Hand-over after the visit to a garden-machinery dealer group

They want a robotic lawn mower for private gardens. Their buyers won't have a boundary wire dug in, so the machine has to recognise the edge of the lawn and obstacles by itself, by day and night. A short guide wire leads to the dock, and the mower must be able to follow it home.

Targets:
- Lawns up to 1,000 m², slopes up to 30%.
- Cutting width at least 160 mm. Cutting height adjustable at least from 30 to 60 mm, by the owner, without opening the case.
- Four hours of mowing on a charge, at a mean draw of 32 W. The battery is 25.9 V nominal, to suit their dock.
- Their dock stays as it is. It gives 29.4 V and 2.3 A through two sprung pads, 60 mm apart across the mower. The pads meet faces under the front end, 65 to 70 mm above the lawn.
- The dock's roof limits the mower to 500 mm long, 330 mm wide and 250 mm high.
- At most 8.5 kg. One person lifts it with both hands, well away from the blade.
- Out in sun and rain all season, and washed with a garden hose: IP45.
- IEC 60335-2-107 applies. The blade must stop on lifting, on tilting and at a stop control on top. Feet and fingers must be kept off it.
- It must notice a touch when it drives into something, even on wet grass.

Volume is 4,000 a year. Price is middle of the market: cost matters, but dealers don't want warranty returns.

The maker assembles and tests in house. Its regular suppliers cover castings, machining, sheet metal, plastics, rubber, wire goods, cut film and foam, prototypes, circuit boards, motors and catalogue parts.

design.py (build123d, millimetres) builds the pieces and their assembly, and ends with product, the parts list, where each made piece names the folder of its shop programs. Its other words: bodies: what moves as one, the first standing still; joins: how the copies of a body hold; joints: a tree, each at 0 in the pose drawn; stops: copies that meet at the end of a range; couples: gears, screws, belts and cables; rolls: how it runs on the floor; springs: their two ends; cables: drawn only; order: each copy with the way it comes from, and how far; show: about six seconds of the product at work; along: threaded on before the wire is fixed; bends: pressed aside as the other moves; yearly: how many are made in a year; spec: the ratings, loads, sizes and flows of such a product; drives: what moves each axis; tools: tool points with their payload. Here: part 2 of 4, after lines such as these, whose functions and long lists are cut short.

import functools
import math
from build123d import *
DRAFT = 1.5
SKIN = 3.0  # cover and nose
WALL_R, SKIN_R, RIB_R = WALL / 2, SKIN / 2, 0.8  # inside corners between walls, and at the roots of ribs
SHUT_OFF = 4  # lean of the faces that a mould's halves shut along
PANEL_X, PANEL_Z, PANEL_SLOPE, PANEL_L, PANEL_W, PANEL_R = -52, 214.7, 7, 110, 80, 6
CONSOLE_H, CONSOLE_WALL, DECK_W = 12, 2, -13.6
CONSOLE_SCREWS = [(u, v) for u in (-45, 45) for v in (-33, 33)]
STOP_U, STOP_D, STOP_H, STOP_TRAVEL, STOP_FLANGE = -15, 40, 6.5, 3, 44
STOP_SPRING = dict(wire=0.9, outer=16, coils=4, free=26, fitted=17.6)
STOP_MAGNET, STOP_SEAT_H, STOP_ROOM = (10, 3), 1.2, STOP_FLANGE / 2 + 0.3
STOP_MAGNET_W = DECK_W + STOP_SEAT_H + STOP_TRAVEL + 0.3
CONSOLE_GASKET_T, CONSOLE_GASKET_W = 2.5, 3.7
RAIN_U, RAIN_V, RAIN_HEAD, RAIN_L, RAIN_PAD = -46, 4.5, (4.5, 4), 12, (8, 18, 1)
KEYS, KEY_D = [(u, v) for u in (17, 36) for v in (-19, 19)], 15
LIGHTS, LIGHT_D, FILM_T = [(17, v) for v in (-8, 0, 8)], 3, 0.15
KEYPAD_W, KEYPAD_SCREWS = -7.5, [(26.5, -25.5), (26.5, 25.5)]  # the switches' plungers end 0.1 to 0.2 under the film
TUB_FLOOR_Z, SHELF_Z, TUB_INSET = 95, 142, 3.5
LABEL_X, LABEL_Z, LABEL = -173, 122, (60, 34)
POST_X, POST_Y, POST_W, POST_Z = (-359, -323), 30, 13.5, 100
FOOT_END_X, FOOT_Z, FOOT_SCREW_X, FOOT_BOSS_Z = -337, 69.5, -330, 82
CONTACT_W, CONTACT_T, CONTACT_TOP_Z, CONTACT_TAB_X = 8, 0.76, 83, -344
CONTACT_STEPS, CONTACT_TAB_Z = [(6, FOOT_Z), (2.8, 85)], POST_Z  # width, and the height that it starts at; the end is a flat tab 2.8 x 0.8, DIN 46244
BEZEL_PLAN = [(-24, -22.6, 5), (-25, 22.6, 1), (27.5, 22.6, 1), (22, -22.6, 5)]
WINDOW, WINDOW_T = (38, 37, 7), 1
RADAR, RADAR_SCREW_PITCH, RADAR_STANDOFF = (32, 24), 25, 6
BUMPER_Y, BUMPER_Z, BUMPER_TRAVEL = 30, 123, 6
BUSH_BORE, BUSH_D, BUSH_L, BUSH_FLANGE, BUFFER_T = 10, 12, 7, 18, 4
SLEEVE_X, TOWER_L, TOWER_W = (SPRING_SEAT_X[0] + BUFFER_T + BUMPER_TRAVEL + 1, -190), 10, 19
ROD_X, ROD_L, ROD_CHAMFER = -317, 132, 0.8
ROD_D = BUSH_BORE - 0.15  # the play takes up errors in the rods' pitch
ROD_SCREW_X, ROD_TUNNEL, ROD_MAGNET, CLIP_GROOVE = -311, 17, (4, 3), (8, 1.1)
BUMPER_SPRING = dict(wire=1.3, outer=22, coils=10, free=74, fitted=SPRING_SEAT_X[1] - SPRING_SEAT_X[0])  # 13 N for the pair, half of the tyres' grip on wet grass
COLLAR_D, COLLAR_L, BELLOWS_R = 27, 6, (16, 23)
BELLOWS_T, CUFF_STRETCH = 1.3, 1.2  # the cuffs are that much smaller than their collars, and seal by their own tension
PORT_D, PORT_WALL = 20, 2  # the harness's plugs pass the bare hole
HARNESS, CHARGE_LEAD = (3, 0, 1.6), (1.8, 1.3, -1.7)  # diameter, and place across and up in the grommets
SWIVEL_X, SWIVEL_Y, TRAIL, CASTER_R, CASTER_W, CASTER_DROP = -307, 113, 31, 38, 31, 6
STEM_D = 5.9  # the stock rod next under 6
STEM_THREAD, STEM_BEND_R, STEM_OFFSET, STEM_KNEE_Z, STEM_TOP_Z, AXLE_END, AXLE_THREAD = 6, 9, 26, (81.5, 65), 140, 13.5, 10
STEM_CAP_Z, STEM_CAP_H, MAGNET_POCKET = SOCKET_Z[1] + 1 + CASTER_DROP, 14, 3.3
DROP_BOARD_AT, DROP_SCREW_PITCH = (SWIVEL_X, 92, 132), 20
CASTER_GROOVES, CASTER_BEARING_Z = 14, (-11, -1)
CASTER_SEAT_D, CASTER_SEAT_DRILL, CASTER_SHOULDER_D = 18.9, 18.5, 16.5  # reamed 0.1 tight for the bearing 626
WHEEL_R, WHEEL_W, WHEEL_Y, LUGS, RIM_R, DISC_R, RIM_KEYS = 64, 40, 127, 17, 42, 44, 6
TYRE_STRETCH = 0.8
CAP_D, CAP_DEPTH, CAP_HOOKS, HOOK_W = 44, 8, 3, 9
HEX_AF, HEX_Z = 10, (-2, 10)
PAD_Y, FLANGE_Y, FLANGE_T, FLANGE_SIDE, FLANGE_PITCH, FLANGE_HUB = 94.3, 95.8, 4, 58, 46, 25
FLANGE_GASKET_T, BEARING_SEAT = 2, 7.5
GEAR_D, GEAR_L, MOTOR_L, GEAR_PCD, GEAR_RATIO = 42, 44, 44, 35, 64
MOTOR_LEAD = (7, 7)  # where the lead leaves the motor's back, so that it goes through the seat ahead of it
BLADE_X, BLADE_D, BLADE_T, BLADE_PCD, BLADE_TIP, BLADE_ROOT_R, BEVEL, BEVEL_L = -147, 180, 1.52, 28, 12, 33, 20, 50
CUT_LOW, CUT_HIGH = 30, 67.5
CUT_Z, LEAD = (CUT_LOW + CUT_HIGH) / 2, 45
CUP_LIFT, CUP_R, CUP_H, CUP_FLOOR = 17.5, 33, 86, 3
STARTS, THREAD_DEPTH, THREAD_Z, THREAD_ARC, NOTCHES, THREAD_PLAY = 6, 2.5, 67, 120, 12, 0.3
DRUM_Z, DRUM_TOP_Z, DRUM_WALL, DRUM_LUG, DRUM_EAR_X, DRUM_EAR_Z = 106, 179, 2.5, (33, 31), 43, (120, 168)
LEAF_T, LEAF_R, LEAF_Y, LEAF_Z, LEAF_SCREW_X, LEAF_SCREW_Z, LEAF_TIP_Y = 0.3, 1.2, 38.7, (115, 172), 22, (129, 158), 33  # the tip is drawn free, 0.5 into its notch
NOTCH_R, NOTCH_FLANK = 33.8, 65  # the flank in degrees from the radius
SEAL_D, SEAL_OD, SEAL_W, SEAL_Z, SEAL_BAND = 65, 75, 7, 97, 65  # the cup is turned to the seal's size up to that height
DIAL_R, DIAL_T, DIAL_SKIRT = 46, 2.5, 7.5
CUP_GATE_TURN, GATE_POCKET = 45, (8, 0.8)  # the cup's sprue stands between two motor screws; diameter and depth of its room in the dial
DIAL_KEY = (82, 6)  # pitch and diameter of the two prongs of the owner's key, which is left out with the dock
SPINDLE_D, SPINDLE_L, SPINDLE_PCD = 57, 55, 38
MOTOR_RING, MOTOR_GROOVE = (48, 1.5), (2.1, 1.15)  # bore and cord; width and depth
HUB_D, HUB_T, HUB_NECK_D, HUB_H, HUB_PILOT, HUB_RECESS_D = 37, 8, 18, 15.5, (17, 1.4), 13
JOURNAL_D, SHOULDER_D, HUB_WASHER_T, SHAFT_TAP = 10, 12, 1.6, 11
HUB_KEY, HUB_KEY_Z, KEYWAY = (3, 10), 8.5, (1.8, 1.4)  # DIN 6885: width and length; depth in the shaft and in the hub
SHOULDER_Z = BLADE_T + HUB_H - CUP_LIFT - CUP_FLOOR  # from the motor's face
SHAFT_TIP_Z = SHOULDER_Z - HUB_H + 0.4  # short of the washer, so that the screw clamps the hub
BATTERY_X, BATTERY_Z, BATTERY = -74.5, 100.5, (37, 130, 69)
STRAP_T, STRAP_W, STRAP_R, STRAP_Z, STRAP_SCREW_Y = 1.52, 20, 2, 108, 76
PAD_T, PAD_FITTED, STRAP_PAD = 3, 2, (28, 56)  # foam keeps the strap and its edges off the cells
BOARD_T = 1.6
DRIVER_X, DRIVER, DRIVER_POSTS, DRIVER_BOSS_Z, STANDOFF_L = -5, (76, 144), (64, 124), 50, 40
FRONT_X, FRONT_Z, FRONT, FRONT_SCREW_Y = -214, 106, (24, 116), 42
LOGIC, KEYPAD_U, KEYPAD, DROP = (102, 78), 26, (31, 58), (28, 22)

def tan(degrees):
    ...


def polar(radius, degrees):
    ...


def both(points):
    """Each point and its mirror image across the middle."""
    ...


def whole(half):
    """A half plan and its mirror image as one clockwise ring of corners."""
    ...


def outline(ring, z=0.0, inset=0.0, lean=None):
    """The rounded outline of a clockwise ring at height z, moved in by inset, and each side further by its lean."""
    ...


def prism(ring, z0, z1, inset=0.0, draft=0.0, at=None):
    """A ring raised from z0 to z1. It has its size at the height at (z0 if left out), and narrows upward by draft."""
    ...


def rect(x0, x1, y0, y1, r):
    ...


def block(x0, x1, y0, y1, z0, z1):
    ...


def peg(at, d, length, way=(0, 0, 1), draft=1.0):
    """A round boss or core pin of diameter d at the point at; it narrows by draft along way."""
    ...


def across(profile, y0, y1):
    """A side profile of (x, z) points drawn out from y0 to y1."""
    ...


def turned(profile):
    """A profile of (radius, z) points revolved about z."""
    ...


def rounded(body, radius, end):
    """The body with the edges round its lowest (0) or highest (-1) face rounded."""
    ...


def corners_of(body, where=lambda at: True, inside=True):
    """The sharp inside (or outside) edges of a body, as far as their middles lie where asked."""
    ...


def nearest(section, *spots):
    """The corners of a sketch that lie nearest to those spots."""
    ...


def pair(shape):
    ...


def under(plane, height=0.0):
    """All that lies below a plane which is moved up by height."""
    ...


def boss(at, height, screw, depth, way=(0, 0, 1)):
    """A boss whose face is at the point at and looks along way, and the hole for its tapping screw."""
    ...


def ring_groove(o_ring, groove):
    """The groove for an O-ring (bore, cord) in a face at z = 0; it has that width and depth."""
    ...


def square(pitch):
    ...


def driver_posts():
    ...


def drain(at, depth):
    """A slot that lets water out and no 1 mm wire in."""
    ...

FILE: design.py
def bezel(side):
    ring = [(side * -x, y, r) for x, y, r in BEZEL_PLAN][::-side]
    with BuildPart() as frame:
        add(prism(ring, -SKIN, 0))
        add(prism(rect(-WINDOW[0] / 2, WINDOW[0] / 2, -WINDOW[1] / 2, WINDOW[1] / 2, WINDOW[2]), -WINDOW_T - 0.6, 0, -0.3), mode=Mode.SUBTRACT)
        with BuildSketch():
            RectangleRounded(17, 24, 3)
        extrude(amount=-SKIN, mode=Mode.SUBTRACT)
        for way in (-1, 1):
            post, hole = boss((way * RADAR_SCREW_PITCH / 2, 0, -SKIN - RADAR_STANDOFF), RADAR_STANDOFF + 0.5, 2.2, 5.8, (0, 0, -1))
            add(post)
            add(hole, mode=Mode.SUBTRACT)
    return frame.part


def make_left_bezel():
    return bezel(-1)


def make_right_bezel():
    return bezel(1)


def make_radar_window():
    with BuildPart() as window:
        with BuildSketch():
            RectangleRounded(*WINDOW)
        extrude(amount=WINDOW_T)
    return window.part


def foot_body(inset):
    body = prism(rect(POST_X[0], FOOT_END_X, -POST_W / 2, POST_W / 2, 3.8), FOOT_Z + inset, POST_Z + inset, inset, -1, POST_Z)
    return body - across([(POST_X[0] - 1, FOOT_Z + 4.5 + 1.4 * inset), (POST_X[0] + 5.5 + 1.4 * inset, FOOT_Z - 2), (POST_X[0] - 1, FOOT_Z - 2)], -9, 9)


def foot_drain():
    return drain((CONTACT_TAB_X + 3, 0, FOOT_Z), 2.2)


def make_contact_foot():
    with BuildPart() as foot:
        add(foot_body(0))
        add(peg((FOOT_SCREW_X, 0, POST_Z), 11.5, POST_Z - FOOT_BOSS_Z, (0, 0, -1)))
        add(prism(rect(FOOT_END_X - 1.5, FOOT_SCREW_X - 4.5, -1.5, 1.5, 0.6), FOOT_BOSS_Z + 1, POST_Z, draft=-1, at=POST_Z))
        add(foot_body(2.2), mode=Mode.SUBTRACT)
        # screw pocket, the slot for the contact's tab, and a drain
        add([peg((FOOT_SCREW_X, 0, POST_Z - 3), 6.4, 16, (0, 0, -1), -1), peg((FOOT_SCREW_X, 0, POST_Z), 3.3, 4, (0, 0, -1), 0)], mode=Mode.SUBTRACT)
        half = CONTACT_STEPS[0][0] / 2 + 0.1
        add([block(CONTACT_TAB_X - CONTACT_T - 0.1, CONTACT_TAB_X + 0.1, -half, half, FOOT_Z, FOOT_Z + 3), foot_drain()], mode=Mode.SUBTRACT)
    return foot.part


def strip(points, thickness, radii):
    """The side view of a bent strip: its middle runs through points, with those inner bend radii."""
    line = Wire.make_polygon(points, close=False)
    for point, radius in zip(points[1:-1], radii):
        line = line.fillet_2d(radius + thickness / 2, [line.vertices().sort_by_distance((*point, 0))[0]])
    sides = [line.offset_2d(thickness / 2, side=side, closed=False) for side in (Side.LEFT, Side.RIGHT)]
    ends = [sorted((w.start_point(), w.end_point()), key=lambda p: (p - Vector(points[0])).length) for w in sides]
    return Face(Wire([*sides[0].edges(), *sides[1].edges(), *[Edge.make_line(a, b) for a, b in zip(*ends)]]))


CONTACT_LINE = [(POST_X[0] - CONTACT_T / 2, CONTACT_TOP_Z), (POST_X[0] - CONTACT_T / 2, FOOT_Z - CONTACT_T / 2 - 1.3), (CONTACT_TAB_X - CONTACT_T / 2, FOOT_Z - CONTACT_T / 2 - 1.3), (CONTACT_TAB_X - CONTACT_T / 2, CONTACT_TAB_Z)]
CONTACT_RADII = (5, 1.3)


def make_charging_contact():
    with BuildPart() as contact:
        with BuildSketch(Plane.XZ):
            add(strip(CONTACT_LINE, CONTACT_T, CONTACT_RADII))
        extrude(amount=CONTACT_W / 2, both=True)
        # it narrows to go through the foot, and again to the tab that takes its lead's plug
        add([side for width, z in CONTACT_STEPS for side in pair(block(CONTACT_TAB_X - 3, CONTACT_TAB_X + 1, width / 2, CONTACT_W, z, CONTACT_TAB_Z))], mode=Mode.SUBTRACT)
    return contact.part


ROD_GROOVE_Z = SLEEVE_X[1] + 1 - ROD_X
ROD_MAGNET_Z = FRONT_X - BUMPER_TRAVEL / 2 - ROD_X  # it passes over its Hall sensor at half the travel
ROD_POCKET_D, ROD_POCKET = ROD_MAGNET[0] + 0.1, ROD_MAGNET[1] + 0.6


def make_guide_rod():
    """Its +x looks down."""
    r, (groove, width), pocket = ROD_D / 2, CLIP_GROOVE, ROD_POCKET_D / 2
    with BuildPart() as rod:
        with BuildSketch(Plane.XZ) as section:
            Polygon((0, 0), (r, 0), (r, ROD_GROOVE_Z), (groove / 2, ROD_GROOVE_Z), (groove / 2, ROD_GROOVE_Z + width), (r, ROD_GROOVE_Z + width), (r, ROD_L), (0, ROD_L), align=None)
            chamfer(section.vertices().sort_by_distance((r, ROD_L, 0))[0], ROD_CHAMFER)
        revolve(axis=Axis.Z)
        add(peg((-r, 0, ROD_SCREW_X - ROD_X), 4, ROD_D, (1, 0, 0), 0), mode=Mode.SUBTRACT)
        add(Plane((r, 0, ROD_MAGNET_Z), z_dir=(-1, 0, 0)).location * turned([(0, 0), (pocket, 0), (pocket, ROD_POCKET), (0, ROD_POCKET + pocket * tan(31))]), mode=Mode.SUBTRACT)
    return rod.part


def make_bumper_buffer():
    with BuildPart() as buffer:
        with BuildSketch():
            Circle(BUSH_FLANGE / 2)
            Circle(BUSH_BORE / 2, mode=Mode.SUBTRACT)
        extrude(amount=BUFFER_T)
    return buffer.part


def bellows_profile():
    """Radius and place of the middle of the bellows' wall."""
    length, cuff = BUMPER_SPRING["fitted"], (COLLAR_D - CUFF_STRETCH + BELLOWS_T) / 2
    folds = [(BELLOWS_R[(k + 1) % 2] - 0.7, 14 + k * (length - 28) / 4) for k in range(5)]
    return [(cuff, 0), (cuff, COLLAR_L + 3), *folds, (cuff, length - COLLAR_L - 3), (cuff, length)]


def make_bellows():
    with BuildPart() as bellows:
        with BuildSketch(Plane.XZ):
            add(strip(bellows_profile(), BELLOWS_T, [1, 0.6, 0.6, 0.6, 0.6, 0.6, 1]))
        revolve(axis=Axis.Z)
    return bellows.part


def stem_points(side):
    """Corners of a caster stem's middle line, about its swivel axis; side is the way that its wheel lies."""
    return [(0, 0, STEM_TOP_Z), (0, 0, STEM_KNEE_Z[0]), (0, -side * STEM_OFFSET, STEM_KNEE_Z[1]), (TRAIL, -side * STEM_OFFSET, CASTER_R), (TRAIL, side * AXLE_END, CASTER_R)]


def stem(side):
    with BuildPart() as rod:
        with BuildLine() as middle:
            FilletPolyline(*stem_points(side), radius=STEM_BEND_R)
        with BuildSketch(Plane.XY.offset(STEM_TOP_Z)):
            Circle(STEM_D / 2)
        sweep(path=middle.wire())
        chamfer([f.outer_wire().edge() for f in rod.faces().filter_by(GeomType.PLANE)], 0.5)
    return rod.part


def make_left_stem():
    return stem(-1)


def make_right_stem():
    return stem(1)


def make_stem_cap():
    with BuildPart() as cap:
        Cylinder(6, STEM_CAP_H, align=(Align.CENTER, Align.CENTER, Align.MIN))
        chamfer(cap.edges().sort_by(Axis.Z)[-1], 0.5)
        with Locations((0, 0, STEM_CAP_H)):
            CounterBoreHole(STEM_THREAD / 2, 3.1, MAGNET_POCKET)
    return cap.part


def cap_slots(top):
    """The recess for a hub cap whose face is at top, and the three slots for its hooks."""
    floor = top - CAP_DEPTH
    recess = turned([(0, floor), (CAP_D / 2 + 0.3, floor), (CAP_D / 2 + 0.5, top - 3.5), (CAP_D / 2 + 3.5, top), (0, top)])
    slot = Solid.revolve(Face(Wire.make_polygon([(r, 0, z) for r, z in ((CAP_D / 2 - 2.6, floor - 3), (CAP_D / 2 + 0.25, floor - 3), (CAP_D / 2 + 0.3, floor), (CAP_D / 2 - 2.6, floor))])), 28, Axis.Z)
    return [recess, *[Rot(0, 0, 360 * k / CAP_HOOKS - 14) * slot for k in range(CAP_HOOKS)]]


def hook_sides(top, foot):
    """What lies between the leaning sides of a cap's hook, from top down to foot."""
    half = lambda z: HOOK_W / 2 + (z + CAP_DEPTH) * tan(SHUT_OFF)
    return Solid.extrude(Face(Wire.make_polygon([(0, way * half(z), z) for way, z in ((-1, top), (1, top), (1, foot), (-1, foot))])), (CAP_D, 0, 0))


def make_hub_cap():
    r = CAP_D / 2
    with BuildPart() as cap:
        with BuildSketch(Plane.XZ) as section:
            with BuildLine():
                RadiusArc((0, 0), (r - 0.2, -0.8), 300)
                Polyline((r - 0.2, -0.8), (r, -CAP_DEPTH), (r - 1.6, -CAP_DEPTH), (r - 1.9, -2.4), (0, -1.8), (0, 0))
            make_face()
            fillet(section.vertices().sort_by_distance((r, 0, 0))[0], 1.2)
        revolve(axis=Axis.Z)
        hook = Face(Wire.make_polygon([(r + dr, 0, -CAP_DEPTH - down) for dr, down in ((-1.6, 0), (0, 0), (0.03, 3.05), (0.7, 3.3), (-0.2, 5.3), (-1.3, 5.3))]))
        hook = Solid.revolve(hook, 360, Axis.Z) & hook_sides(0, -2 * CAP_DEPTH)
        add([Rot(0, 0, 360 * k / CAP_HOOKS) * hook for k in range(CAP_HOOKS)])
    return cap.part


def make_tyre():
    half, root = WHEEL_W / 2, WHEEL_R - 12.5
    with BuildPart() as lug:
        with BuildSketch():
            with BuildLine():
                RadiusArc((root - 1.5, 8.6), (root + 4, 4.6), -7)
                Polyline((root + 4, 4.6), (WHEEL_R - 1, 3.7), (WHEEL_R - 1, -3.7), (root + 4, -4.6))
                RadiusArc((root + 4, -4.6), (root - 1.5, -8.6), -7)
                Line((root - 1.5, -8.6), (root - 1.5, 8.6))
            make_face()
        extrude(amount=half)
        with Locations(*[(WHEEL_R - 1, 0, z) for z in (5, 14.5)]):
            Box(2, 4.6, 7)
        with Locations((WHEEL_R, 0, half / 2)):
            Box(1, 1.2, half, mode=Mode.SUBTRACT)
    with BuildPart() as tyre:
        with BuildSketch(Plane.XZ):
            with BuildLine():
                ThreePointArc((root, -half), (WHEEL_R - 5.5, 0), (root, half))
                Polyline((root, half), (DISC_R + 1.2, half), (DISC_R + 0.2, half - 4), (RIM_R - TYRE_STRETCH, half - 4), (RIM_R - TYRE_STRETCH - 0.4, -half), (root, -half))
            make_face()
        revolve(axis=Axis.Z)
        for way, turn in ((1, 0), (-1, 180 / LUGS)):
            add([Rot(0, 0, turn + k * 360 / LUGS) * Rot(90 - 90 * way, 0, 0) * lug.part for k in range(LUGS)])
        with BuildSketch(Plane.XY.offset(-half)):  # keyways
            with PolarLocations(RIM_R, RIM_KEYS):
                Rectangle(3.6, 3)
        extrude(amount=WHEEL_W - 4, mode=Mode.SUBTRACT)
    return tyre.part


def make_wheel_disc():
    half, top, cap = WHEEL_W / 2, HEX_Z[1], CAP_D / 2
    with BuildPart() as disc:
        with BuildSketch(Plane.XZ) as section:
            Polygon((0, top + 3), (cap + 1, top + 3), (cap + 1, half), (DISC_R, half - 1), (DISC_R, half - 4), (RIM_R + 0.2, half - 4), (RIM_R - 0.2, -half), (RIM_R - 2.5, -half), (RIM_R - 3, half - 4), (cap + 3.5, half - 3), (cap + 3, top), (9, top), (8.7, HEX_Z[0]), (0, HEX_Z[0]), align=None)
            fillet(nearest(section, (DISC_R, half - 1)), 1)
            fillet(nearest(section, (RIM_R - 3, half - 4), (cap + 3.5, half - 3), (9, top)), SKIN_R)
        revolve(axis=Axis.Z)
        # ribs and tyre keys
        rib = Solid.make_loft([Wire.make_polygon([(8, -t, z), (RIM_R - 2, -t, z), (RIM_R - 2, t, z), (8, t, z)]) for t, z in ((0.8, HEX_Z[0] + 1), (1.1, half - 2.5))], ruled=True)
        key = Solid.make_loft([Wire.make_polygon([(RIM_R - 1, -t, z), (RIM_R + h, -t, z), (RIM_R + h, t, z), (RIM_R - 1, t, z)]) for t, h, z in ((1.15, 1.1, -half), (1.5, 1.6, half - 3.5))], ruled=True)
        add([Rot(0, 0, 360 * k / RIM_KEYS + turn) * shape for k in range(RIM_KEYS) for shape, turn in ((rib, 30), (key, 0))])
        add(cap_slots(top + 3 + CAP_DEPTH), mode=Mode.SUBTRACT)
        with BuildSketch(Plane.XY.offset(HEX_Z[0])):
            RegularPolygon(HEX_AF / 2 + 0.13, 6, major_radius=False)
        extrude(amount=top - HEX_Z[0], taper=0.55, mode=Mode.SUBTRACT)
        add(peg((0, 0, top), 5.5, 4, draft=0), mode=Mode.SUBTRACT)
    return disc.part


def caster_shell(inset):
    """Half a caster wheel as a solid, from its middle plane outward."""
    r, side = CASTER_R - inset, CASTER_W / 2 - inset
    edges = [Edge.make_three_point_arc((r, 0, 0), (r - 1.2, 0, 0.5 * side), (r - 4.2, 0, side - 1.5))]
    corners = [(r - 4.2, 0, side - 1.5), (r - 5, 0, side - 1.3), (r - 5.5, 0, side - 0.3), (r - 7, 0, side), (0, 0, side), (0, 0, 0), (r, 0, 0)]
    return Solid.revolve(Face(Wire([*edges, *[Edge.make_line(a, b) for a, b in zip(corners, corners[1:])]])), 360, Axis.Z)


def tread_grooves():
    groove = Solid.make_loft([Wire.make_polygon([(r, -t, z), (CASTER_R + 1, -t, z), (CASTER_R + 1, t, z), (r, t, z)]) for r, t, z in ((CASTER_R - 1, 0.7, 2.5), (CASTER_R - 3.1, 0.85, 12))], ruled=True)
    return [Rot(0, 0, 360 * (k + 0.25) / CASTER_GROOVES) * groove for k in range(CASTER_GROOVES)]


def make_outer_caster_half():
    top = CASTER_W / 2 + 1.5
    with BuildPart() as half:
        add(caster_shell(0))
        add(caster_shell(3), mode=Mode.SUBTRACT)
        add(peg((0, 0, top - CAP_DEPTH - 3), CAP_D + 5.5, 8, draft=-5))
        add([*cap_slots(top), *tread_grooves(), peg((0, 0, 0), 16, top, draft=0)], mode=Mode.SUBTRACT)
        add(turned([(CASTER_R - 3.2, 0), (CASTER_R - 1.5, 0), (CASTER_R - 1.55, 1.7), (CASTER_R - 3.2, 1.7)]), mode=Mode.SUBTRACT)  # welding step
    return half.part


def make_inner_caster_half():
    """Its +z looks toward the stem."""
    near, far = [-z for z in CASTER_BEARING_Z]
    seat, drill, shoulder = CASTER_SEAT_D / 2, CASTER_SEAT_DRILL / 2, CASTER_SHOULDER_D / 2
    cone = (drill - shoulder) * tan(31)
    with BuildPart() as half:
        add(caster_shell(0))
        add(caster_shell(3), mode=Mode.SUBTRACT)
        add(tread_grooves(), mode=Mode.SUBTRACT)
        # welding lip, hub, ribs and the two bearing seats
        add(turned([(CASTER_R - 2.9, -1.7), (CASTER_R - 1.6, -1.7), (CASTER_R - 1.5, 0), (CASTER_R - 1.5, 0.5), (CASTER_R - 3, 0.5)]))
        add(peg((0, 0, far - 6), 24, CASTER_W / 2 + 4 - far, draft=-1))
        rib = prism(rect(11.5, CASTER_R, -0.8, 0.8, 0.5), 0.8, CASTER_W / 2, draft=-1) & caster_shell(1.5)
        add([Rot(0, 0, 60 * k) * rib for k in range(6)])
        add(turned([(0, far - 6), (9.8, far - 6), (seat, far - 5.6), (seat, far), (drill, far), (shoulder - 0.05, far + cone), (shoulder, near - 6 - cone), (drill, near - 6), (seat, near - 6),
                    (seat, near), (9.9, near + 0.5), (10.2, CASTER_W / 2), (0, CASTER_W / 2)]), mode=Mode.SUBTRACT)
    return half.part


# The drive flange and the cutting unit; flange and cup are of PBT, which keeps their fits in wet grass
def make_drive_flange():
    with BuildPart() as flange:
        add(prism(rect(-FLANGE_SIDE / 2, FLANGE_SIDE / 2, -FLANGE_SIDE / 2, FLANGE_SIDE / 2, 6), 0, FLANGE_T, draft=DRAFT))
        add(turned([(0, 0), (14.4, 0), (14.2, 10), (11.6, 11.5), (11.2, FLANGE_HUB), (0, FLANGE_HUB)]))
        gusset = Solid.make_loft([Wire.make_polygon([(10, -t, z), (r, -t, z), (r, t, z), (10, t, z)]) for r, t, z in ((26, 1.2, FLANGE_T - 1), (10.8, 0.9, FLANGE_HUB - 4))], ruled=True)
        add([Rot(0, 0, 45 + 90 * k) * gusset for k in range(4)])
        # seats of the ball bearing 6901, and of the needle bearing HK1210 with its seal
        add(turned([(0, 0), (12.4, 0), (12, 0.6), (12, BEARING_SEAT), (11.75, BEARING_SEAT), (8, BEARING_SEAT + 3.75 * tan(31)), (8, FLANGE_HUB - 0.7), (8.4, FLANGE_HUB), (0, FLANGE_HUB)]), mode=Mode.SUBTRACT)
        with Locations(*square(FLANGE_PITCH)):
            Hole(2)
        with PolarLocations(GEAR_PCD / 2, 4):
            Hole(1.7)
    return flange.part


def make_flange_gasket():
    with BuildPart() as gasket:
        with BuildSketch():
            Circle(GEAR_D / 2 + 4.3)
            Circle(GEAR_D / 2 + 0.7, mode=Mode.SUBTRACT)
        extrude(amount=FLANGE_GASKET_T)
    return gasket.part


def thread(root, crest, widths, start, arc, z):
    """One start of the height thread, from its root to its crest radius with those widths, over arc degrees from start."""
    bury = 0.25 * (root - crest)
    foot = widths[0] + 0.25 * (widths[0] - widths[1])
    section = Face(Wire.make_polygon([(root + bury, 0, -foot / 2), (crest, 0, -widths[1] / 2), (crest, 0, widths[1] / 2), (root + bury, 0, foot / 2)]))
    return Pos(0, 0, z) * Rot(0, 0, start) * Solid.sweep(section, Edge.make_helix(LEAD, LEAD * arc / 360, root), is_frenet=True)


CUP_BAND = [(SEAL_D / 2 - 0.8, 0), (SEAL_D / 2, 2.2), (SEAL_D / 2, SEAL_BAND), (CUP_R, SEAL_BAND + 0.5)]  # the turned face that the seal runs on, with its lead-in


@functools.cache
def make_motor_cup():
    flank = tan(NOTCH_FLANK)
    notch = Solid.extrude(Face(Wire.make_polygon([(NOTCH_R, 0), (NOTCH_R + 4, -4 * flank), (NOTCH_R + 4, 4 * flank)])), (0, 0, CUP_H + 9))
    notches = [Pos(-1, -flank) * notch, notch, notch, notch, Pos(-1, flank) * notch]  # the first and the last run the thread out
    start = thread(CUP_R, CUP_R + THREAD_DEPTH, (5, 2.1), -3.8, THREAD_ARC + 7.6, THREAD_Z - 3.8 * LEAD / 360)
    start = start - [Rot(0, 0, 360 * k / NOTCHES) * cut for k, cut in enumerate(notches)] & block(-50, 50, -50, 50, THREAD_Z - 0.5, CUP_H - 0.5)
    with BuildPart() as cup:
        with BuildSketch(Plane.XZ):
            Polygon((0, 0), *CUP_BAND, (CUP_R, CUP_H), (0, CUP_H), align=None)
        revolve(axis=Axis.Z)
        add([Rot(0, 0, 30 + 360 * k / STARTS) * start for k in range(STARTS)])
        add(peg((0, 0, CUP_FLOOR), SPINDLE_D + 1.8, CUP_H, draft=-0.55), mode=Mode.SUBTRACT)
        add(Pos(0, 0, CUP_FLOOR) * ring_groove(MOTOR_RING, MOTOR_GROOVE), mode=Mode.SUBTRACT)
        Hole(12.6)
        with PolarLocations(SPINDLE_PCD / 2, 4):
            Hole(2.25)
    return cup.part

@functools.cache
def make_drum_half():
    """It lies on the +y side of the blade axis."""
    bore, land = CUP_R + THREAD_DEPTH + THREAD_PLAY, CUP_R + THREAD_PLAY
    outer, pitch = bore + DRUM_WALL, LEAD / STARTS
    middle = CUT_Z + CUP_LIFT + THREAD_Z + pitch / 2
    ridge = thread(bore, land, (5.3, 2.4), 25, 130, -65 * LEAD / 360) & Solid.extrude(Face(Wire.make_polygon([(-27, 10, -20), (-29, 45, -20), (29, 45, -20), (27, 10, -20)])), (0, 0, 40))
    lug = Solid.extrude(Face(outline([(DRUM_LUG[0] - 9, DRUM_LUG[1] + 5, 1), (DRUM_LUG[0] + 5, DRUM_LUG[1] + 5, 4), (DRUM_LUG[0] + 5.5, 2, 0.5), (DRUM_LUG[0] + 2, 2, 0.5), (DRUM_LUG[0] - 10, 29, 1)], DRUM_Z)), (0, 0, 4))
    lug &= under(Plane((0, DRUM_LUG[1], DRUM_Z + 3), z_dir=(0, tan(0.6), 1)))
    with BuildPart() as drum:
        # the ring at its foot guides the cup, centres the drum in the tub and keeps the seal down
        guide, pilot, foot = SEAL_D / 2 + 0.2, SEAL_OD / 2 - 0.1, SEAL_Z + SEAL_W + 0.2
        add(turned([(land, DRUM_Z + 1.6), (guide, DRUM_Z + 1), (guide, foot), (pilot - 0.3, foot), (pilot, foot + 0.4), (pilot, DRUM_Z), (outer, DRUM_Z), (outer, DRUM_TOP_Z), (bore + 0.5, DRUM_TOP_Z), (bore, DRUM_TOP_Z - 0.8), (bore, DRUM_Z + 3), (land, DRUM_Z + 2.7)]))
        add([side - peg((0, 0, 0), 2 * bore + 1, 200, draft=0) for side in (lug, lug.mirror(Plane.YZ))])
        split(bisect_by=Plane.XZ, keep=Keep.BOTTOM)
        add([Pos(0, 0, middle + k * pitch) * ridge for k in range(-2, 5)])
        # the ledge that the cup's thread meets at the lowest cut
        stop = CUT_LOW + CUP_LIFT + THREAD_Z - 0.5
        ledge = turned([(land, stop - 2.2), (bore + 1, stop - 2.6), (bore + 1, stop + 0.12), (land, stop - 0.3)])
        add(ledge & block(-40, -9, 8, 40, 0, 200))
        for z in DRUM_EAR_Z:
            for way, length in ((1, 3), (-1, 4.4)):
                add(Plane((0, 0, z), x_dir=(1, 0, 0), z_dir=(0, 1, 0)).location * prism(rect(*sorted((way * (bore + 1), way * (DRUM_EAR_X + 4))), -4.5, 4.5, 1.5), 0, length, draft=1))
            post, hole = boss((-DRUM_EAR_X, 8, z), 5, 2.9, 9, (0, 1, 0))
            add(post)
            add([hole, peg((DRUM_EAR_X, -1, z), 3.3, 5, (0, 1, 0), 0)], mode=Mode.SUBTRACT)
        for z in LEAF_SCREW_Z:
            post, hole = boss((LEAF_SCREW_X, LEAF_Y, z), 14, 2.9, 7.5, (0, 1, 0))
            add(post - peg((0, 0, 0), 2 * bore + 1, 200, draft=0))
            add(hole, mode=Mode.SUBTRACT)
        # the window for the detent, and the holes of the feet
        add(Plane((0, 30, 0), x_dir=(1, 0, 0), z_dir=(0, 1, 0)).location * prism(rect(-6.5, 6.5, -LEAF_Z[1] - 1.5, -LEAF_Z[0] + 1.5, 1), 0, 10, draft=-1), mode=Mode.SUBTRACT)
        add([peg((way * DRUM_LUG[0], DRUM_LUG[1], DRUM_Z), 3.5, 3, draft=0) for way in (-1, 1)], mode=Mode.SUBTRACT)
    return drum.part


LEAF_MIDDLE = LEAF_Y + LEAF_T / 2
LEAF_LINE = [(LEAF_SCREW_X + 4, LEAF_MIDDLE), (LEAF_MIDDLE - LEAF_TIP_Y, LEAF_MIDDLE), (0, LEAF_TIP_Y), (-4, LEAF_TIP_Y + 4)]


def make_detent_spring():
    with BuildPart() as leaf:
        with BuildSketch(Plane.XY.offset(LEAF_Z[0])):
            add(strip(LEAF_LINE, LEAF_T, (LEAF_R, LEAF_R)))
        extrude(amount=LEAF_Z[1] - LEAF_Z[0], dir=(0, 0, 1))
        add([peg((LEAF_SCREW_X, LEAF_Y - 1, z), 3.2, 2, (0, 1, 0), 0) for z in LEAF_SCREW_Z], mode=Mode.SUBTRACT)
    return leaf.part


def dial_sockets():
    return [polar(DIAL_KEY[0] / 2, turn) for turn in (45, 225)]


def make_height_dial():
    """Its rim meets the tub's floor at the highest cut. The key reaches its sockets between the blade's arms, and locks the blade while it turns."""
    rim, neck = TUB_FLOOR_Z - CUT_HIGH - CUP_LIFT + DIAL_T, HUB_NECK_D / 2
    with BuildPart() as dial:
        with BuildSketch(Plane.XZ) as section:
            Polygon((neck + 0.7, DIAL_T), (neck + 0.8, -4), (neck + 2.6, -4), (neck + 2.8, 0), (DIAL_R - 3.5, 0), (DIAL_R - 3.2, -DIAL_SKIRT), (DIAL_R - 1.4, -DIAL_SKIRT), (DIAL_R - 1, rim), (DIAL_R - 3.2, rim), (DIAL_R - 3.6, DIAL_T), align=None)
            fillet(nearest(section, (neck + 2.8, 0), (DIAL_R - 3.5, 0), (DIAL_R - 3.6, DIAL_T)), DIAL_T / 2)
        revolve(axis=Axis.Z)
        add([peg((*polar(DIAL_R - 1.3, 15 * k), rim), 3.4, rim + DIAL_SKIRT, (0, 0, -1)) for k in range(24)])
        inside = peg((0, 0, DIAL_T / 2), 2 * DIAL_R - 4.4, rim, draft=0)
        for at in dial_sockets():
            add([peg((*at, rim), DIAL_KEY[1] + 5.4, rim + DIAL_SKIRT, (0, 0, -1)) - inside, peg((*at, 0), DIAL_KEY[1] + 4.8, rim) & inside])
            add(peg((*at, rim), DIAL_KEY[1] + 0.1, rim + DIAL_SKIRT, (0, 0, -1), -0.55), mode=Mode.SUBTRACT)
        # the scale: a tick for each click, longer as the cut rises
        add([Rot(0, 0, -360 * k / NOTCHES) * block(DIAL_R - 8 - k, DIAL_R - 5, -0.6, 0.6, 0, 0.4) for k in range(1, NOTCHES)], mode=Mode.SUBTRACT)
        with PolarLocations(SPINDLE_PCD / 2, 4):
            Hole(2.25)
        # a pocket clears the stub of the cup's sprue, whichever way round the two are screwed
        add([peg((*polar(SPINDLE_PCD / 2, CUP_GATE_TURN + 90 * k), DIAL_T), *GATE_POCKET, (0, 0, -1), 30) for k in range(4)], mode=Mode.SUBTRACT)
    return dial.part


def make_blade_hub():
    """A key drives it, and a screw in the shaft's end clamps it against the shaft's shoulder."""
    bore, recess, pilot = JOURNAL_D / 2, HUB_RECESS_D / 2, HUB_PILOT[0] / 2
    with BuildPart() as hub:
        with BuildSketch(Plane.XZ) as section:
            Polygon((bore, 0), (recess, 0), (recess, -HUB_PILOT[1]), (pilot, -HUB_PILOT[1]), (pilot, 0), (HUB_D / 2, 0), (HUB_D / 2, HUB_T), (HUB_NECK_D / 2, HUB_T), (HUB_NECK_D / 2, HUB_H), (bore, HUB_H), align=None)
            chamfer([section.vertices().sort_by_distance(at)[0] for at in ((HUB_D / 2, 0, 0), (pilot, -HUB_PILOT[1], 0))], 0.4)
        revolve(axis=Axis.Z)
        with PolarLocations(BLADE_PCD / 2, 4, 45):
            Hole(2)
        add(block(0, bore + KEYWAY[1], -HUB_KEY[0] / 2, HUB_KEY[0] / 2, 0, HUB_H), mode=Mode.SUBTRACT)
    return hub.part


def blade_corners():
    """The star's corners, anticlockwise."""
    tip = math.sqrt((BLADE_D / 2) ** 2 - (BLADE_TIP / 2) ** 2)
    return [Vector(x, y).rotate(Axis.Z, 90 * k) for k in range(4) for x, y in ((tip, -BLADE_TIP / 2), (tip, BLADE_TIP / 2), polar(BLADE_ROOT_R, 45))]


def blade_edges(length=BEVEL_L):
    """Both cutting edges of each arm, each with the metal on its left; they run on past the tip."""
    corners, edges = blade_corners(), []
    for k in range(0, 12, 3):
        out, back = (corners[k] - corners[k - 1]).normalized(), (corners[k + 2] - corners[k + 1]).normalized()
        edges += [(corners[k] - out * length, corners[k] + out * 3), (corners[k + 1] - back * 3, corners[k + 1] + back * length)]
    return edges


def make_star_blade():
    with BuildPart() as blade:
        with BuildSketch() as star:
            Polygon(*blade_corners(), align=None)
            fillet(star.vertices().filter_by(lambda v: math.hypot(v.X, v.Y) < BLADE_ROOT_R + 1), 12)
            Circle(HUB_PILOT[0] / 2 + 0.1, mode=Mode.SUBTRACT)
            with PolarLocations(BLADE_PCD / 2, 4, 45):
                Circle(2.25, mode=Mode.SUBTRACT)
        extrude(amount=BLADE_T)
        for a, b in blade_edges():
            inward = Vector(0, 0, 1).cross(b - a).normalized()
            wedge = [a - inward - Vector(0, 0, tan(BEVEL)), a + inward * 6 + Vector(0, 0, 6 * tan(BEVEL)), a - inward + Vector(0, 0, 6 * tan(BEVEL))]
            add(Solid.extrude(Face(Wire.make_polygon(wedge)), b - a), mode=Mode.SUBTRACT)
    return blade.part


# Keypad and stop button
def make_console():
    """Two dry rooms, for the rain studs and the keys, each on a gasket of its own. The stop button's bay between them is open at both sides, and drains over the deck."""
    top, r = -CONSOLE_WALL, CONSOLE_WALL / 2
    end, side, near, far = PANEL_L / 2 - CONSOLE_WALL, PANEL_W / 2 - CONSOLE_WALL, STOP_ROOM, STOP_ROOM + CONSOLE_WALL
    plan, pad = rect(-PANEL_L / 2, PANEL_L / 2, -PANEL_W / 2, PANEL_W / 2, PANEL_R), rect(RAIN_U - RAIN_PAD[0] / 2, RAIN_U + RAIN_PAD[0] / 2, -RAIN_PAD[1] / 2, RAIN_PAD[1] / 2, 3.5)
    with BuildPart() as console:
        add([prism(plan, -CONSOLE_H, 0, 0, 1, -CONSOLE_H), prism(pad, 0, RAIN_PAD[2], draft=15)])
        # the two rooms, the button's bay with a pocket at each side, and the bosses
        rooms = [whole([(-end, side, PANEL_R - CONSOLE_WALL), (STOP_U - far, side, 1.5)]), whole([(STOP_U + far, side, 1.5), (end, side, PANEL_R - CONSOLE_WALL)])]
        rooms += [rect(STOP_U - near, STOP_U + near, v0, v1, 1.5) for v0, v1 in ((-side, -far), (-near, near), (far, side))]
        add([rounded(prism(room, -CONSOLE_H, top, draft=0.6, at=top), r, -1) for room in rooms], mode=Mode.SUBTRACT)
        posts = [boss((u, v, DECK_W), top - DECK_W, 2.9, 11, (0, 0, -1)) for u, v in CONSOLE_SCREWS]
        posts += [boss((u, v, KEYPAD_W), top - KEYPAD_W, 2.2, 5.6, (0, 0, -1)) for u, v in KEYPAD_SCREWS]
        posts += [(peg((RAIN_U, v, top), 6.6, 5, (0, 0, -1)), peg((RAIN_U, v, RAIN_PAD[2]), 3.1, 9, (0, 0, -1), 0)) for v in (-RAIN_V, RAIN_V)]
        add([p for p, _ in posts])
        add([h for _, h in posts], mode=Mode.SUBTRACT)
        with BuildSketch():
            with Locations((STOP_U, 0)):
                Circle(STOP_D / 2 + 0.3)
            with Locations(*KEYS):
                Circle(KEY_D / 2)
            with Locations(*LIGHTS):
                Circle(LIGHT_D / 2 + 0.05)
        extrude(amount=top - r, mode=Mode.SUBTRACT)
    return console.part


def make_keypad_film():
    with BuildPart() as film:
        with BuildSketch():
            RectangleRounded(PANEL_L - 1, PANEL_W - 1, PANEL_R - 0.5)
            with Locations((STOP_U, 0)):
                Circle(STOP_D / 2 + 0.6, mode=Mode.SUBTRACT)
            with Locations((RAIN_U, 0)):
                RectangleRounded(RAIN_PAD[0] + 0.6, RAIN_PAD[1] + 0.6, 3.8, mode=Mode.SUBTRACT)
            with Locations(*LIGHTS):
                Circle(LIGHT_D / 2 + 0.2, mode=Mode.SUBTRACT)
        extrude(amount=FILM_T)
    return film.part


def room_gasket(way):
    """The frame under the dry room before (-1) or behind (1) the stop button."""
    wall, end, side = STOP_U + way * STOP_ROOM, way * (PANEL_L / 2 + 0.5), way * (PANEL_W / 2 + 0.5)
    plan = [(wall, -side, 1), (wall, side, 1), (end, side, PANEL_R), (end, -side, PANEL_R)]
    with BuildPart() as gasket:
        add(prism(plan, 0, CONSOLE_GASKET_T))
        add(prism(plan, 0, CONSOLE_GASKET_T, CONSOLE_GASKET_W), mode=Mode.SUBTRACT)
    return gasket.part


def make_console_gasket():
    return room_gasket(1)


def make_rain_gasket():
    return room_gasket(-1)


def make_stop_button():
    r, foot, ceiling = STOP_D / 2, DECK_W + STOP_TRAVEL, DECK_W + STOP_SPRING["fitted"]
    plan = rect(-STOP_FLANGE / 2, STOP_FLANGE / 2, -STOP_FLANGE / 2, STOP_FLANGE / 2, 4)
    with BuildPart() as button:
        with BuildSketch(Plane.XZ) as section:
            with BuildLine():
                RadiusArc((0, STOP_H), (r - 0.2, STOP_H - 1.2), 160)
                Polyline((r - 0.2, STOP_H - 1.2), (r, -CONSOLE_WALL - 1), (0, -CONSOLE_WALL - 1), (0, STOP_H))
            make_face()
            fillet(section.vertices().sort_by_distance((r, STOP_H, 0))[0], 2.5)
        revolve(axis=Axis.Z)
        # square guide skirt, and the post that carries the magnet inside the spring
        add(rounded(prism(plan, foot, -CONSOLE_WALL, 0, 0.6, foot), 1.2, -1))
        add(rounded(prism(plan, foot, -CONSOLE_WALL - 1.8, 1.6, 0.6, foot), RIB_R, -1), mode=Mode.SUBTRACT)
        with BuildSketch(Plane.XZ) as hollow:
            Polygon((0, foot), (r - 1.8, foot), (r - 2.2, ceiling - 1.2), (10, ceiling), (0, ceiling), align=None)
            fillet(nearest(hollow, (r, ceiling)), 1.2)
        revolve(axis=Axis.Z, mode=Mode.SUBTRACT)
        (d, height), length = STOP_MAGNET, ceiling - STOP_MAGNET_W
        add(peg((0, 0, ceiling), d + 3.2, length, (0, 0, -1)))
        add([peg((0, 0, STOP_MAGNET_W), d + 0.1, height, draft=0), peg((0, 0, STOP_MAGNET_W + height), d - 1, length - height)], mode=Mode.SUBTRACT)
        fillet(corners_of(button.part, lambda at: abs(at.Z - ceiling) < 0.1), RIB_R)
    return button.part


def make_rain_electrode():
    with BuildPart() as stud:
        with BuildSketch(Plane.XZ) as section:
            Polygon((0, -RAIN_L), (1.2, -RAIN_L), (1.5, 0.6 - RAIN_L), (1.5, 0), (RAIN_HEAD[0] / 2, 0), (RAIN_HEAD[0] / 2, RAIN_HEAD[1]), (0, RAIN_HEAD[1]), align=None)
            fillet(section.vertices().sort_by_distance((*RAIN_HEAD, 0))[0], 1.2)
        revolve(axis=Axis.Z)
    return stud.part


def make_warning_label():
    with BuildPart() as label:
        with BuildSketch():
            RectangleRounded(*LABEL, 1.5)
        extrude(amount=0.2)
    return label.part


# Battery fittings and boards
STRAP_TOP, STRAP_SIDE = BATTERY_Z + BATTERY[2] + PAD_FITTED + STRAP_T / 2, BATTERY[1] / 2 + PAD_FITTED + STRAP_T / 2
STRAP_HALF = [(STRAP_SCREW_Y + 7, STRAP_Z + STRAP_T / 2), (STRAP_SIDE, STRAP_Z + STRAP_T / 2), (STRAP_SIDE, STRAP_TOP)]
STRAP_LINE = [*[(-y, z) for y, z in STRAP_HALF], *reversed(STRAP_HALF)]


def make_battery_strap():
    with BuildPart() as strap:
        with BuildSketch(Plane.YZ):
            add(strip(STRAP_LINE, STRAP_T, [STRAP_R] * 4))
        extrude(amount=STRAP_W / 2, both=True)
        add([peg((0, y, STRAP_Z - 1), 4, 3, draft=0) for y in (-STRAP_SCREW_Y, STRAP_SCREW_Y)], mode=Mode.SUBTRACT)
    return strap.part


def make_battery_pad():
    with BuildPart() as pad:
        with BuildSketch():
            RectangleRounded(BATTERY[0] - 1, BATTERY[1] - 6, 4)
        extrude(amount=PAD_T)
    return pad.part


def make_strap_pad():
    with BuildPart() as pad:
        with BuildSketch():
            RectangleRounded(*STRAP_PAD, 3)
        extrude(amount=PAD_T)
    return pad.part


def board(size, holes, hole_d, windows=()):
    """A bare board about its middle, less rounded windows (x, y, length, width)."""
    with BuildPart() as plate:
        with BuildSketch():
            RectangleRounded(*size, 2)
            for x, y, length, width in windows:
                with Locations((x, y)):
                    RectangleRounded(length, width, 2, mode=Mode.SUBTRACT)
            with Locations(*holes):
                Circle(hole_d / 2, mode=Mode.SUBTRACT)
        extrude(amount=BOARD_T)
    return plate.part


def make_driver_board():
    return board(DRIVER, [(x - DRIVER_X, y) for x, y in driver_posts()], 3.2, [(-DRIVER_X, 0, 12, 38)])


def make_logic_board():
    return board(LOGIC, CONSOLE_SCREWS, 3.2, [(way * LOGIC[0] / 2, 0, 24, 22) for way in (-1, 1)])


def make_keypad_board():
    return board(KEYPAD, [(u - KEYPAD_U, v) for u, v in KEYPAD_SCREWS], 2.4)


def make_front_board():
    return board(FRONT, both([(0, FRONT_SCREW_Y)]), 3.2)


def make_drop_board():
    return board(DROP, [(way * DROP_SCREW_PITCH / 2, 0) for way in (-1, 1)], 3.2)


def ring(bore, outside, length, z=0.0):
    with BuildPart() as part:
        with BuildSketch(Plane.XY.offset(z)):
            Circle(outside / 2)
            if bore:
                Circle(bore / 2, mode=Mode.SUBTRACT)
        extrude(amount=length)
    return part.part


def make_bumper_spring():
    return ring(BUMPER_SPRING["outer"] - 2 * BUMPER_SPRING["wire"], BUMPER_SPRING["outer"], BUMPER_SPRING["fitted"])


def make_stop_spring():
    return ring(STOP_SPRING["outer"] - 2 * STOP_SPRING["wire"], STOP_SPRING["outer"], STOP_SPRING["fitted"])


# Bought parts
def revolved(profile):
    with BuildPart() as part:
        with BuildSketch(Plane.XZ):
            Polygon(*profile, align=None)
        revolve(axis=Axis.Z)
    return part.part


def screw(d, length, head_d, head_h, key=0.0, point=0.0):
    """A pan head screw with a cross recess, or a button head with a hexagon socket for that key."""
    tip = (0.1 * d, point) if point else (0.39 * d, 0.12 * d)
    with BuildPart() as part:
        with BuildSketch(Plane.XZ):
            Polygon((0, -length), (tip[0], -length), (d / 2, tip[1] - length), (d / 2, 0), (head_d / 2, 0), (head_d / 2, head_h * (0.2 if key else 0.5)), (head_d * (0.24 if key else 0.32), head_h), (0, head_h), align=None)
        revolve(axis=Axis.Z)
        with BuildSketch(Plane.XY.offset(head_h)):
            if key:
                RegularPolygon(key / 2, 6, major_radius=False)
            else:
                Rectangle(0.5 * head_d, 0.12 * head_d)
                Rectangle(0.12 * head_d, 0.5 * head_d)
        extrude(amount=-0.6 * head_h, mode=Mode.SUBTRACT)
    return part.part


def tapping_screw(d, length):
    return screw(d, length, 1.89 * d, 0.83 * d, point=0.8 * d)


def socketed(profile, top, key, depth):
    with BuildPart() as part:
        add(revolved(profile))
        with BuildSketch(Plane.XY.offset(top)):
            RegularPolygon(key / 2, 6, major_radius=False)
        extrude(amount=-depth, mode=Mode.SUBTRACT)
    return part.part


def hexagon_bar(flats, length):
    with BuildPart() as bar:
        with BuildSketch():
            RegularPolygon(flats / 2, 6, major_radius=False)
        extrude(amount=length)
    return bar.part


def make_rod_clip():  # DIN 6799
    with BuildPart() as clip:
        add(ring(CLIP_GROOVE[0], 16, 1))
        add(block(0, 9, -3.5, 3.5, 0, 1), mode=Mode.SUBTRACT)
    return clip.part


def make_hub_key():
    with BuildPart() as key:
        with BuildSketch():
            SlotOverall(HUB_KEY[1], HUB_KEY[0])
        extrude(amount=HUB_KEY[0])
    return key.part


def set_screw(length):
    return socketed([(0, -length), (1.55, -length), (2, 0.5 - length), (2, 0), (0, 0)], 0, 2, 2)


def make_lock_nut():
    with BuildPart() as nut:
        with BuildSketch():
            RegularPolygon(5, 6, major_radius=False)
        extrude(amount=5.2)
        add(revolved([(0, 0), (5, 0), (6.1, 0.65), (6.1, 4.55), (5, 5.2), (0, 5.2)]), mode=Mode.INTERSECT)
        add(revolved([(0, 5.2), (4.7, 5.2), (4, 7), (0, 7)]))
        Hole(3)
    return nut.part


def flanged_bush(bore, outside, length, flange):
    return revolved([(bore / 2, 1), (flange / 2, 1), (flange / 2, 0), (outside / 2, 0), (outside / 2, 1.8 - length), (outside / 2 - 0.3, 1 - length), (bore / 2, 1 - length)])


def make_vent():
    """Its O-ring lies in the groove under the head."""
    return hexagon_bar(17, 4) + revolved([(0, 6), (7, 6), (8, 4), (0, 4)]) + revolved([(0, 0), (6, 0), (6, -8), (5.2, -8.5), (0, -8.5)]) - ring(0, 8, 10, -9) - ring(12, 15.8, 1.15)


def make_vent_nut():
    return hexagon_bar(17, 5) - ring(0, 12, 5)


def make_shaft_seal():
    return revolved([(8.05, 0), (8.05, 3), (7.3, 3), (7.3, 1), (6.7, 1), (6.6, 2.8), (6, 2.6), (6, 2), (6.4, 0)])


def make_cup_seal():
    """Below its sprung lip, a dust lip wipes the cup. Both are drawn as they sit, with grease between them."""
    r, outer = SEAL_D / 2, SEAL_OD / 2
    return revolved([(r + 1.6, 0), (outer - 0.4, 0), (outer, 0.7), (outer, SEAL_W), (outer - 1.2, SEAL_W), (outer - 1.3, 2), (r + 2.2, 2), (r + 2.6, 6.3), (r + 1.2, 6.3), (r, 5.2), (r, 4.8), (r + 1.2, 2.2), (r + 1.2, 1.4), (r, 0.7), (r, 0.3)])


def o_ring(bore, cord):
    with BuildPart() as seal:
        Torus((bore + cord) / 2, cord / 2)
    return seal.part


def make_gearbox():
    with BuildPart() as case:
        add(revolved([(6.5, 0), (10.5, 0), (10.5, 1.5), (11.97, 1.5), (11.97, 0), (GEAR_D / 2, 0), (GEAR_D / 2, -GEAR_L), (3, -GEAR_L), (3, 3 - GEAR_L), (17, 3 - GEAR_L), (17, -8), (6.5, -8)]))
        with PolarLocations(GEAR_PCD / 2, 4):
            Hole(1.5, 7)
    return case.part


def make_gearbox_output():
    """The planet carriers and the shaft with its hexagon."""
    hexagon = WHEEL_Y + HEX_Z[0] - FLANGE_Y
    end = WHEEL_Y + HEX_Z[1] - FLANGE_Y - 0.2
    with BuildPart() as shaft:
        add(revolved([(0, hexagon), (6, hexagon), (6, -8.1), (16.8, -8.1), (16.8, 3.1 - GEAR_L), (4.2, 3.1 - GEAR_L), (4.2, 12 - GEAR_L), (0, 12 - GEAR_L)]))
        with BuildSketch(Plane.XY.offset(hexagon)):
            RegularPolygon(HEX_AF / 2, 6, major_radius=False)
        extrude(amount=end - hexagon)
        with Locations((0, 0, end)):
            Hole(2.5, 12)
    return shaft.part


def make_wheel_stator():
    front, back = -GEAR_L, -GEAR_L - MOTOR_L
    with BuildPart() as case:
        add(revolved([(2.55, front), (GEAR_D / 2, front), (GEAR_D / 2, back + 1), (GEAR_D / 2 - 1, back), (0, back), (0, back + 2), (2.55, back + 2), (2.55, back + 8), (11.4, back + 8), (11.4, front - 5), (2.55, front - 5)]))
        add(peg((*MOTOR_LEAD, back), 7, 0.8, (0, 0, -1), 20))  # the lead's grommet
    return case.part


def make_wheel_rotor():
    """With the sun pinion on its shaft."""
    front, back = -GEAR_L, -GEAR_L - MOTOR_L
    return revolved([(0, front + 11.5), (4, front + 11.5), (4, front + 3.5), (2.5, front + 3.5), (2.5, front - 5.1), (11, front - 5.1), (11, back + 8.1), (2.5, back + 8.1), (2.5, back + 2.5), (0, back + 2.5)])


def make_blade_stator():
    r, bore = SPINDLE_D / 2, SHOULDER_D / 2 + 0.05
    with BuildPart() as case:
        add(revolved([(bore, -2), (12.5, -2), (12.5, 0), (r, 0), (r, SPINDLE_L - 2), (r - 2, SPINDLE_L), (0, SPINDLE_L), (0, SPINDLE_L - 3), (4.05, SPINDLE_L - 3), (4.05, SPINDLE_L - 11), (14.4, SPINDLE_L - 11), (14.4, 9), (bore, 9)]))
        add([peg((*polar(SPINDLE_PCD / 2, 90 * k), 0), 4, 8, draft=0) for k in range(4)], mode=Mode.SUBTRACT)
    return case.part


HUB_KEY_SEAT = Plane((JOURNAL_D / 2 - KEYWAY[0], 0, SHOULDER_Z - HUB_H + HUB_KEY_Z), x_dir=(0, 0, 1), z_dir=(1, 0, 0)).location


def make_blade_rotor():
    journal, shoulder = JOURNAL_D / 2 - 0.005, SHOULDER_D / 2 - 0.01
    with BuildPart() as rotor:
        add(revolved([(0, SHAFT_TIP_Z), (journal - 0.5, SHAFT_TIP_Z), (journal, SHAFT_TIP_Z + 0.5), (journal, SHOULDER_Z), (shoulder, SHOULDER_Z), (shoulder, 9.1), (14, 9.1), (14, SPINDLE_L - 11.1), (3.99, SPINDLE_L - 11.1), (3.99, SPINDLE_L - 3.5), (0, SPINDLE_L - 3.5)]))
        add([HUB_KEY_SEAT * make_hub_key(), peg((0, 0, SHAFT_TIP_Z), 4, SHAFT_TAP, draft=0)], mode=Mode.SUBTRACT)
    return rotor.part


def make_battery_pack():
    """Two rows of seven 18650 cells in shrink sleeve, under their protection board."""
    cell = BATTERY[0] / 2
    with BuildPart() as pack:
        with BuildSketch():
            with GridLocations(cell, (BATTERY[1] - cell) / 6, 2, 7):
                Circle(cell / 2)
            Rectangle(BATTERY[0] - 5, BATTERY[1] - cell)
            Rectangle(cell, BATTERY[1] - 5)
        extrude(amount=BATTERY[2] - 4)
        with BuildSketch(Plane.XY.offset(BATTERY[2] - 4)):
            RectangleRounded(BATTERY[0] - 3, BATTERY[1] - 3, 7)
        extrude(amount=4)
    return pack.part


def make_radar():
    with BuildPart() as radar:
        with BuildSketch():
            RectangleRounded(*RADAR, 1.5)
            with GridLocations(RADAR_SCREW_PITCH, 0, 2, 1):
                Circle(1.2, mode=Mode.SUBTRACT)
        extrude(amount=-1.2)
        Box(12, 12, 2, align=(Align.CENTER, Align.CENTER, Align.MIN))
        with Locations((0, 0, -1.2)):
            Box(12, 5, 4, align=(Align.CENTER, Align.CENTER, Align.MAX))
    return radar.part


NEEDLE_BEARING_BORE = 12  # shaft diameter, inside the needles
NEEDLE_BEARING_OD = 16.04  # outside diameter, before it is pressed in
NEEDLE_BEARING_L = 10  # width
NEEDLE_BEARING_NEEDLE = 1.5  # needle diameter
NEEDLE_BEARING_N = 22  # needles
NEEDLE_BEARING_WALL = 0.5  # cup wall


def make_needle_bearing_cup():
    with BuildPart() as cup:
        Cylinder(NEEDLE_BEARING_OD / 2, NEEDLE_BEARING_L)
        fillet(cup.edges().filter_by(GeomType.CIRCLE), 0.8 * NEEDLE_BEARING_WALL)  # drawn and rolled over
        Cylinder(NEEDLE_BEARING_OD / 2 - NEEDLE_BEARING_WALL, NEEDLE_BEARING_L - 2 * NEEDLE_BEARING_WALL, mode=Mode.SUBTRACT)
        Cylinder(NEEDLE_BEARING_BORE / 2 + 0.2 * NEEDLE_BEARING_NEEDLE, NEEDLE_BEARING_L, mode=Mode.SUBTRACT)  # the lips keep the cage in
    return Pos(0, 0, NEEDLE_BEARING_L / 2) * cup.part


def make_needle_bearing_needles():
    middle, room = (NEEDLE_BEARING_BORE + NEEDLE_BEARING_NEEDLE) / 2, NEEDLE_BEARING_L - 2 * NEEDLE_BEARING_WALL
    with BuildPart() as needles:
        Cylinder(middle + 0.25 * NEEDLE_BEARING_NEEDLE, room - 0.2)  # the cage
        Cylinder(middle - 0.2 * NEEDLE_BEARING_NEEDLE, room, mode=Mode.SUBTRACT)
        with PolarLocations(middle, NEEDLE_BEARING_N):
            Cylinder(NEEDLE_BEARING_NEEDLE / 2 - 0.01, room - 0.4 * NEEDLE_BEARING_NEEDLE - 0.6)
    return Pos(0, 0, NEEDLE_BEARING_L / 2) * needles.part


HEXAGON_STANDOFF_MALE_M = 3  # both threads, major diameter
HEXAGON_STANDOFF_MALE_PITCH = 0.5  # thread pitch
HEXAGON_STANDOFF_MALE_L = 40  # length of the hexagon, the height that it gives
HEXAGON_STANDOFF_MALE_STUD = 6  # stud length
HEXAGON_STANDOFF_MALE_AF = 5.5  # width across flats
HEXAGON_STANDOFF_MALE_DEPTH = 6  # female thread depth


def make_hexagon_standoff_male_standoff():
    up, down = (Align.CENTER, Align.CENTER, Align.MIN), (Align.CENTER, Align.CENTER, Align.MAX)
    with BuildPart() as standoff:
        Cylinder(0.59 * HEXAGON_STANDOFF_MALE_AF, HEXAGON_STANDOFF_MALE_L, align=up)
        chamfer(standoff.edges().filter_by(GeomType.CIRCLE), 0.08 * HEXAGON_STANDOFF_MALE_AF)  # turned ends, which cut the hexagon's corners
        with BuildSketch():
            RegularPolygon(HEXAGON_STANDOFF_MALE_AF / 2, 6, major_radius=False, rotation=30)
        extrude(amount=HEXAGON_STANDOFF_MALE_L, mode=Mode.INTERSECT)
        with Locations((0, 0, HEXAGON_STANDOFF_MALE_L)):
            Cylinder(HEXAGON_STANDOFF_MALE_M / 2, HEXAGON_STANDOFF_MALE_DEPTH, align=down, mode=Mode.SUBTRACT)  # female thread, at its major diameter
        Cylinder(HEXAGON_STANDOFF_MALE_M / 2 - 0.65 * HEXAGON_STANDOFF_MALE_PITCH, 1.5 * HEXAGON_STANDOFF_MALE_PITCH, align=down)  # undercut
        with Locations((0, 0, -1.5 * HEXAGON_STANDOFF_MALE_PITCH)):
            Cylinder(HEXAGON_STANDOFF_MALE_M / 2, HEXAGON_STANDOFF_MALE_STUD - 1.5 * HEXAGON_STANDOFF_MALE_PITCH, align=down)  # stud
        chamfer(standoff.edges().group_by(Axis.Z)[0], 0.6 * HEXAGON_STANDOFF_MALE_PITCH)
    return standoff.part


def make_grommet():
    """Its membrane grips the harness and the two charging leads, which are made up with it before their plugs go on."""
    with BuildPart() as grommet:
        with Locations((0, 0, 1), (0, 0, -PORT_WALL - 1)):
            Cylinder(PORT_D / 2 + 2.5, 2)
        fillet(grommet.edges(), 0.8)
        add(ring(0, PORT_D, PORT_WALL, -PORT_WALL))
        add([ring(0, PORT_D - 5, 2, z) for z in (0, -PORT_WALL - 2)], mode=Mode.SUBTRACT)
        for d, across_by, up in [HARNESS, *both([CHARGE_LEAD])]:
            with Locations((across_by, up)):
                Hole(d / 2)
    return grommet.part


CABLE_TIE_BUNDLE = 6.4  # diameter of the bundle that it is drawn round
CABLE_TIE_W = 2.5  # strap width
CABLE_TIE_T = 1  # strap thickness
CABLE_TIE_HEAD_L = 5  # head length, along the strap
CABLE_TIE_HEAD_W = 4.7  # width over all, across the head or its screw eye
CABLE_TIE_HEAD_H = 3.6  # head height, outward from the bundle
CABLE_TIE_HOLE = 0  # screw hole in the eye, 0 without one
CABLE_TIE_EYE_T = 0  # thickness of the eye, 0 without one


def make_cable_tie_tie():
    r = CABLE_TIE_BUNDLE / 2
    with BuildPart() as tie:
        with Locations((-r - CABLE_TIE_T / 2, 0, -r - CABLE_TIE_HEAD_H / 2)):
            Box(CABLE_TIE_HEAD_L, CABLE_TIE_HEAD_W, CABLE_TIE_HEAD_H)
            fillet(tie.edges().filter_by(Axis.Z), CABLE_TIE_HEAD_L / 5)
            fillet(tie.faces().sort_by(Axis.Z)[0].edges(), CABLE_TIE_T / 3)
            Box(CABLE_TIE_T * 2, CABLE_TIE_W + 0.6, CABLE_TIE_HEAD_H, mode=Mode.SUBTRACT)  # the slot for the tail
            Box(CABLE_TIE_T, CABLE_TIE_W, CABLE_TIE_HEAD_H)  # the tail, cut flush
        with BuildSketch(Plane.XZ):  # the strap leaves the head sideways and comes back down into it
            Circle(r + CABLE_TIE_T)
            with Locations((-(r + CABLE_TIE_T) / 2, -(r + CABLE_TIE_T) / 2)):
                Rectangle(r + CABLE_TIE_T, r + CABLE_TIE_T)
            Circle(r, mode=Mode.SUBTRACT)
            with Locations((-r / 2, -r / 2)):
                Rectangle(r, r, mode=Mode.SUBTRACT)
        extrude(amount=CABLE_TIE_W / 2, both=True)
        if CABLE_TIE_HOLE:  # the screw eye below the head, its back flush with the head's side, so that the tail runs along the wall
            with BuildSketch(Plane((-r - CABLE_TIE_T / 2 - CABLE_TIE_HEAD_L / 2, 0, -r - CABLE_TIE_HEAD_H - CABLE_TIE_HOLE), (0, 1, 0), (1, 0, 0))):
                Circle(CABLE_TIE_HOLE)
                with Locations((0, CABLE_TIE_HOLE / 2 + 0.5)):
                    Rectangle(1.4 * CABLE_TIE_HOLE, CABLE_TIE_HOLE + 1)
                Circle(CABLE_TIE_HOLE / 2, mode=Mode.SUBTRACT)
            extrude(amount=CABLE_TIE_EYE_T)
    return tie.part


def facing(at, way):
    """The place of a piece whose z looks along way."""
    return Plane(at, z_dir=way).location


def axle(x, y, z, side):
    """The place of a piece on an axle across the mower, with its z looking outward."""
    return Location((x, side * y, z), (-90 * side, 0, 0))


SIDES, UP, DOWN, AFT, FORE = (-1, 1), (0, 0, 1), (0, 0, -1), (1, 0, 0), (-1, 0, 0)
WHEELS = [axle(0, WHEEL_Y, WHEEL_R, side) for side in SIDES]
FLANGES = [axle(0, FLANGE_Y, WHEEL_R, side) for side in SIDES]
STATORS = [place * Rot(0, 0, 90 + 90 * side) for place, side in zip(FLANGES, SIDES)]  # clocked so that their leads pass each other
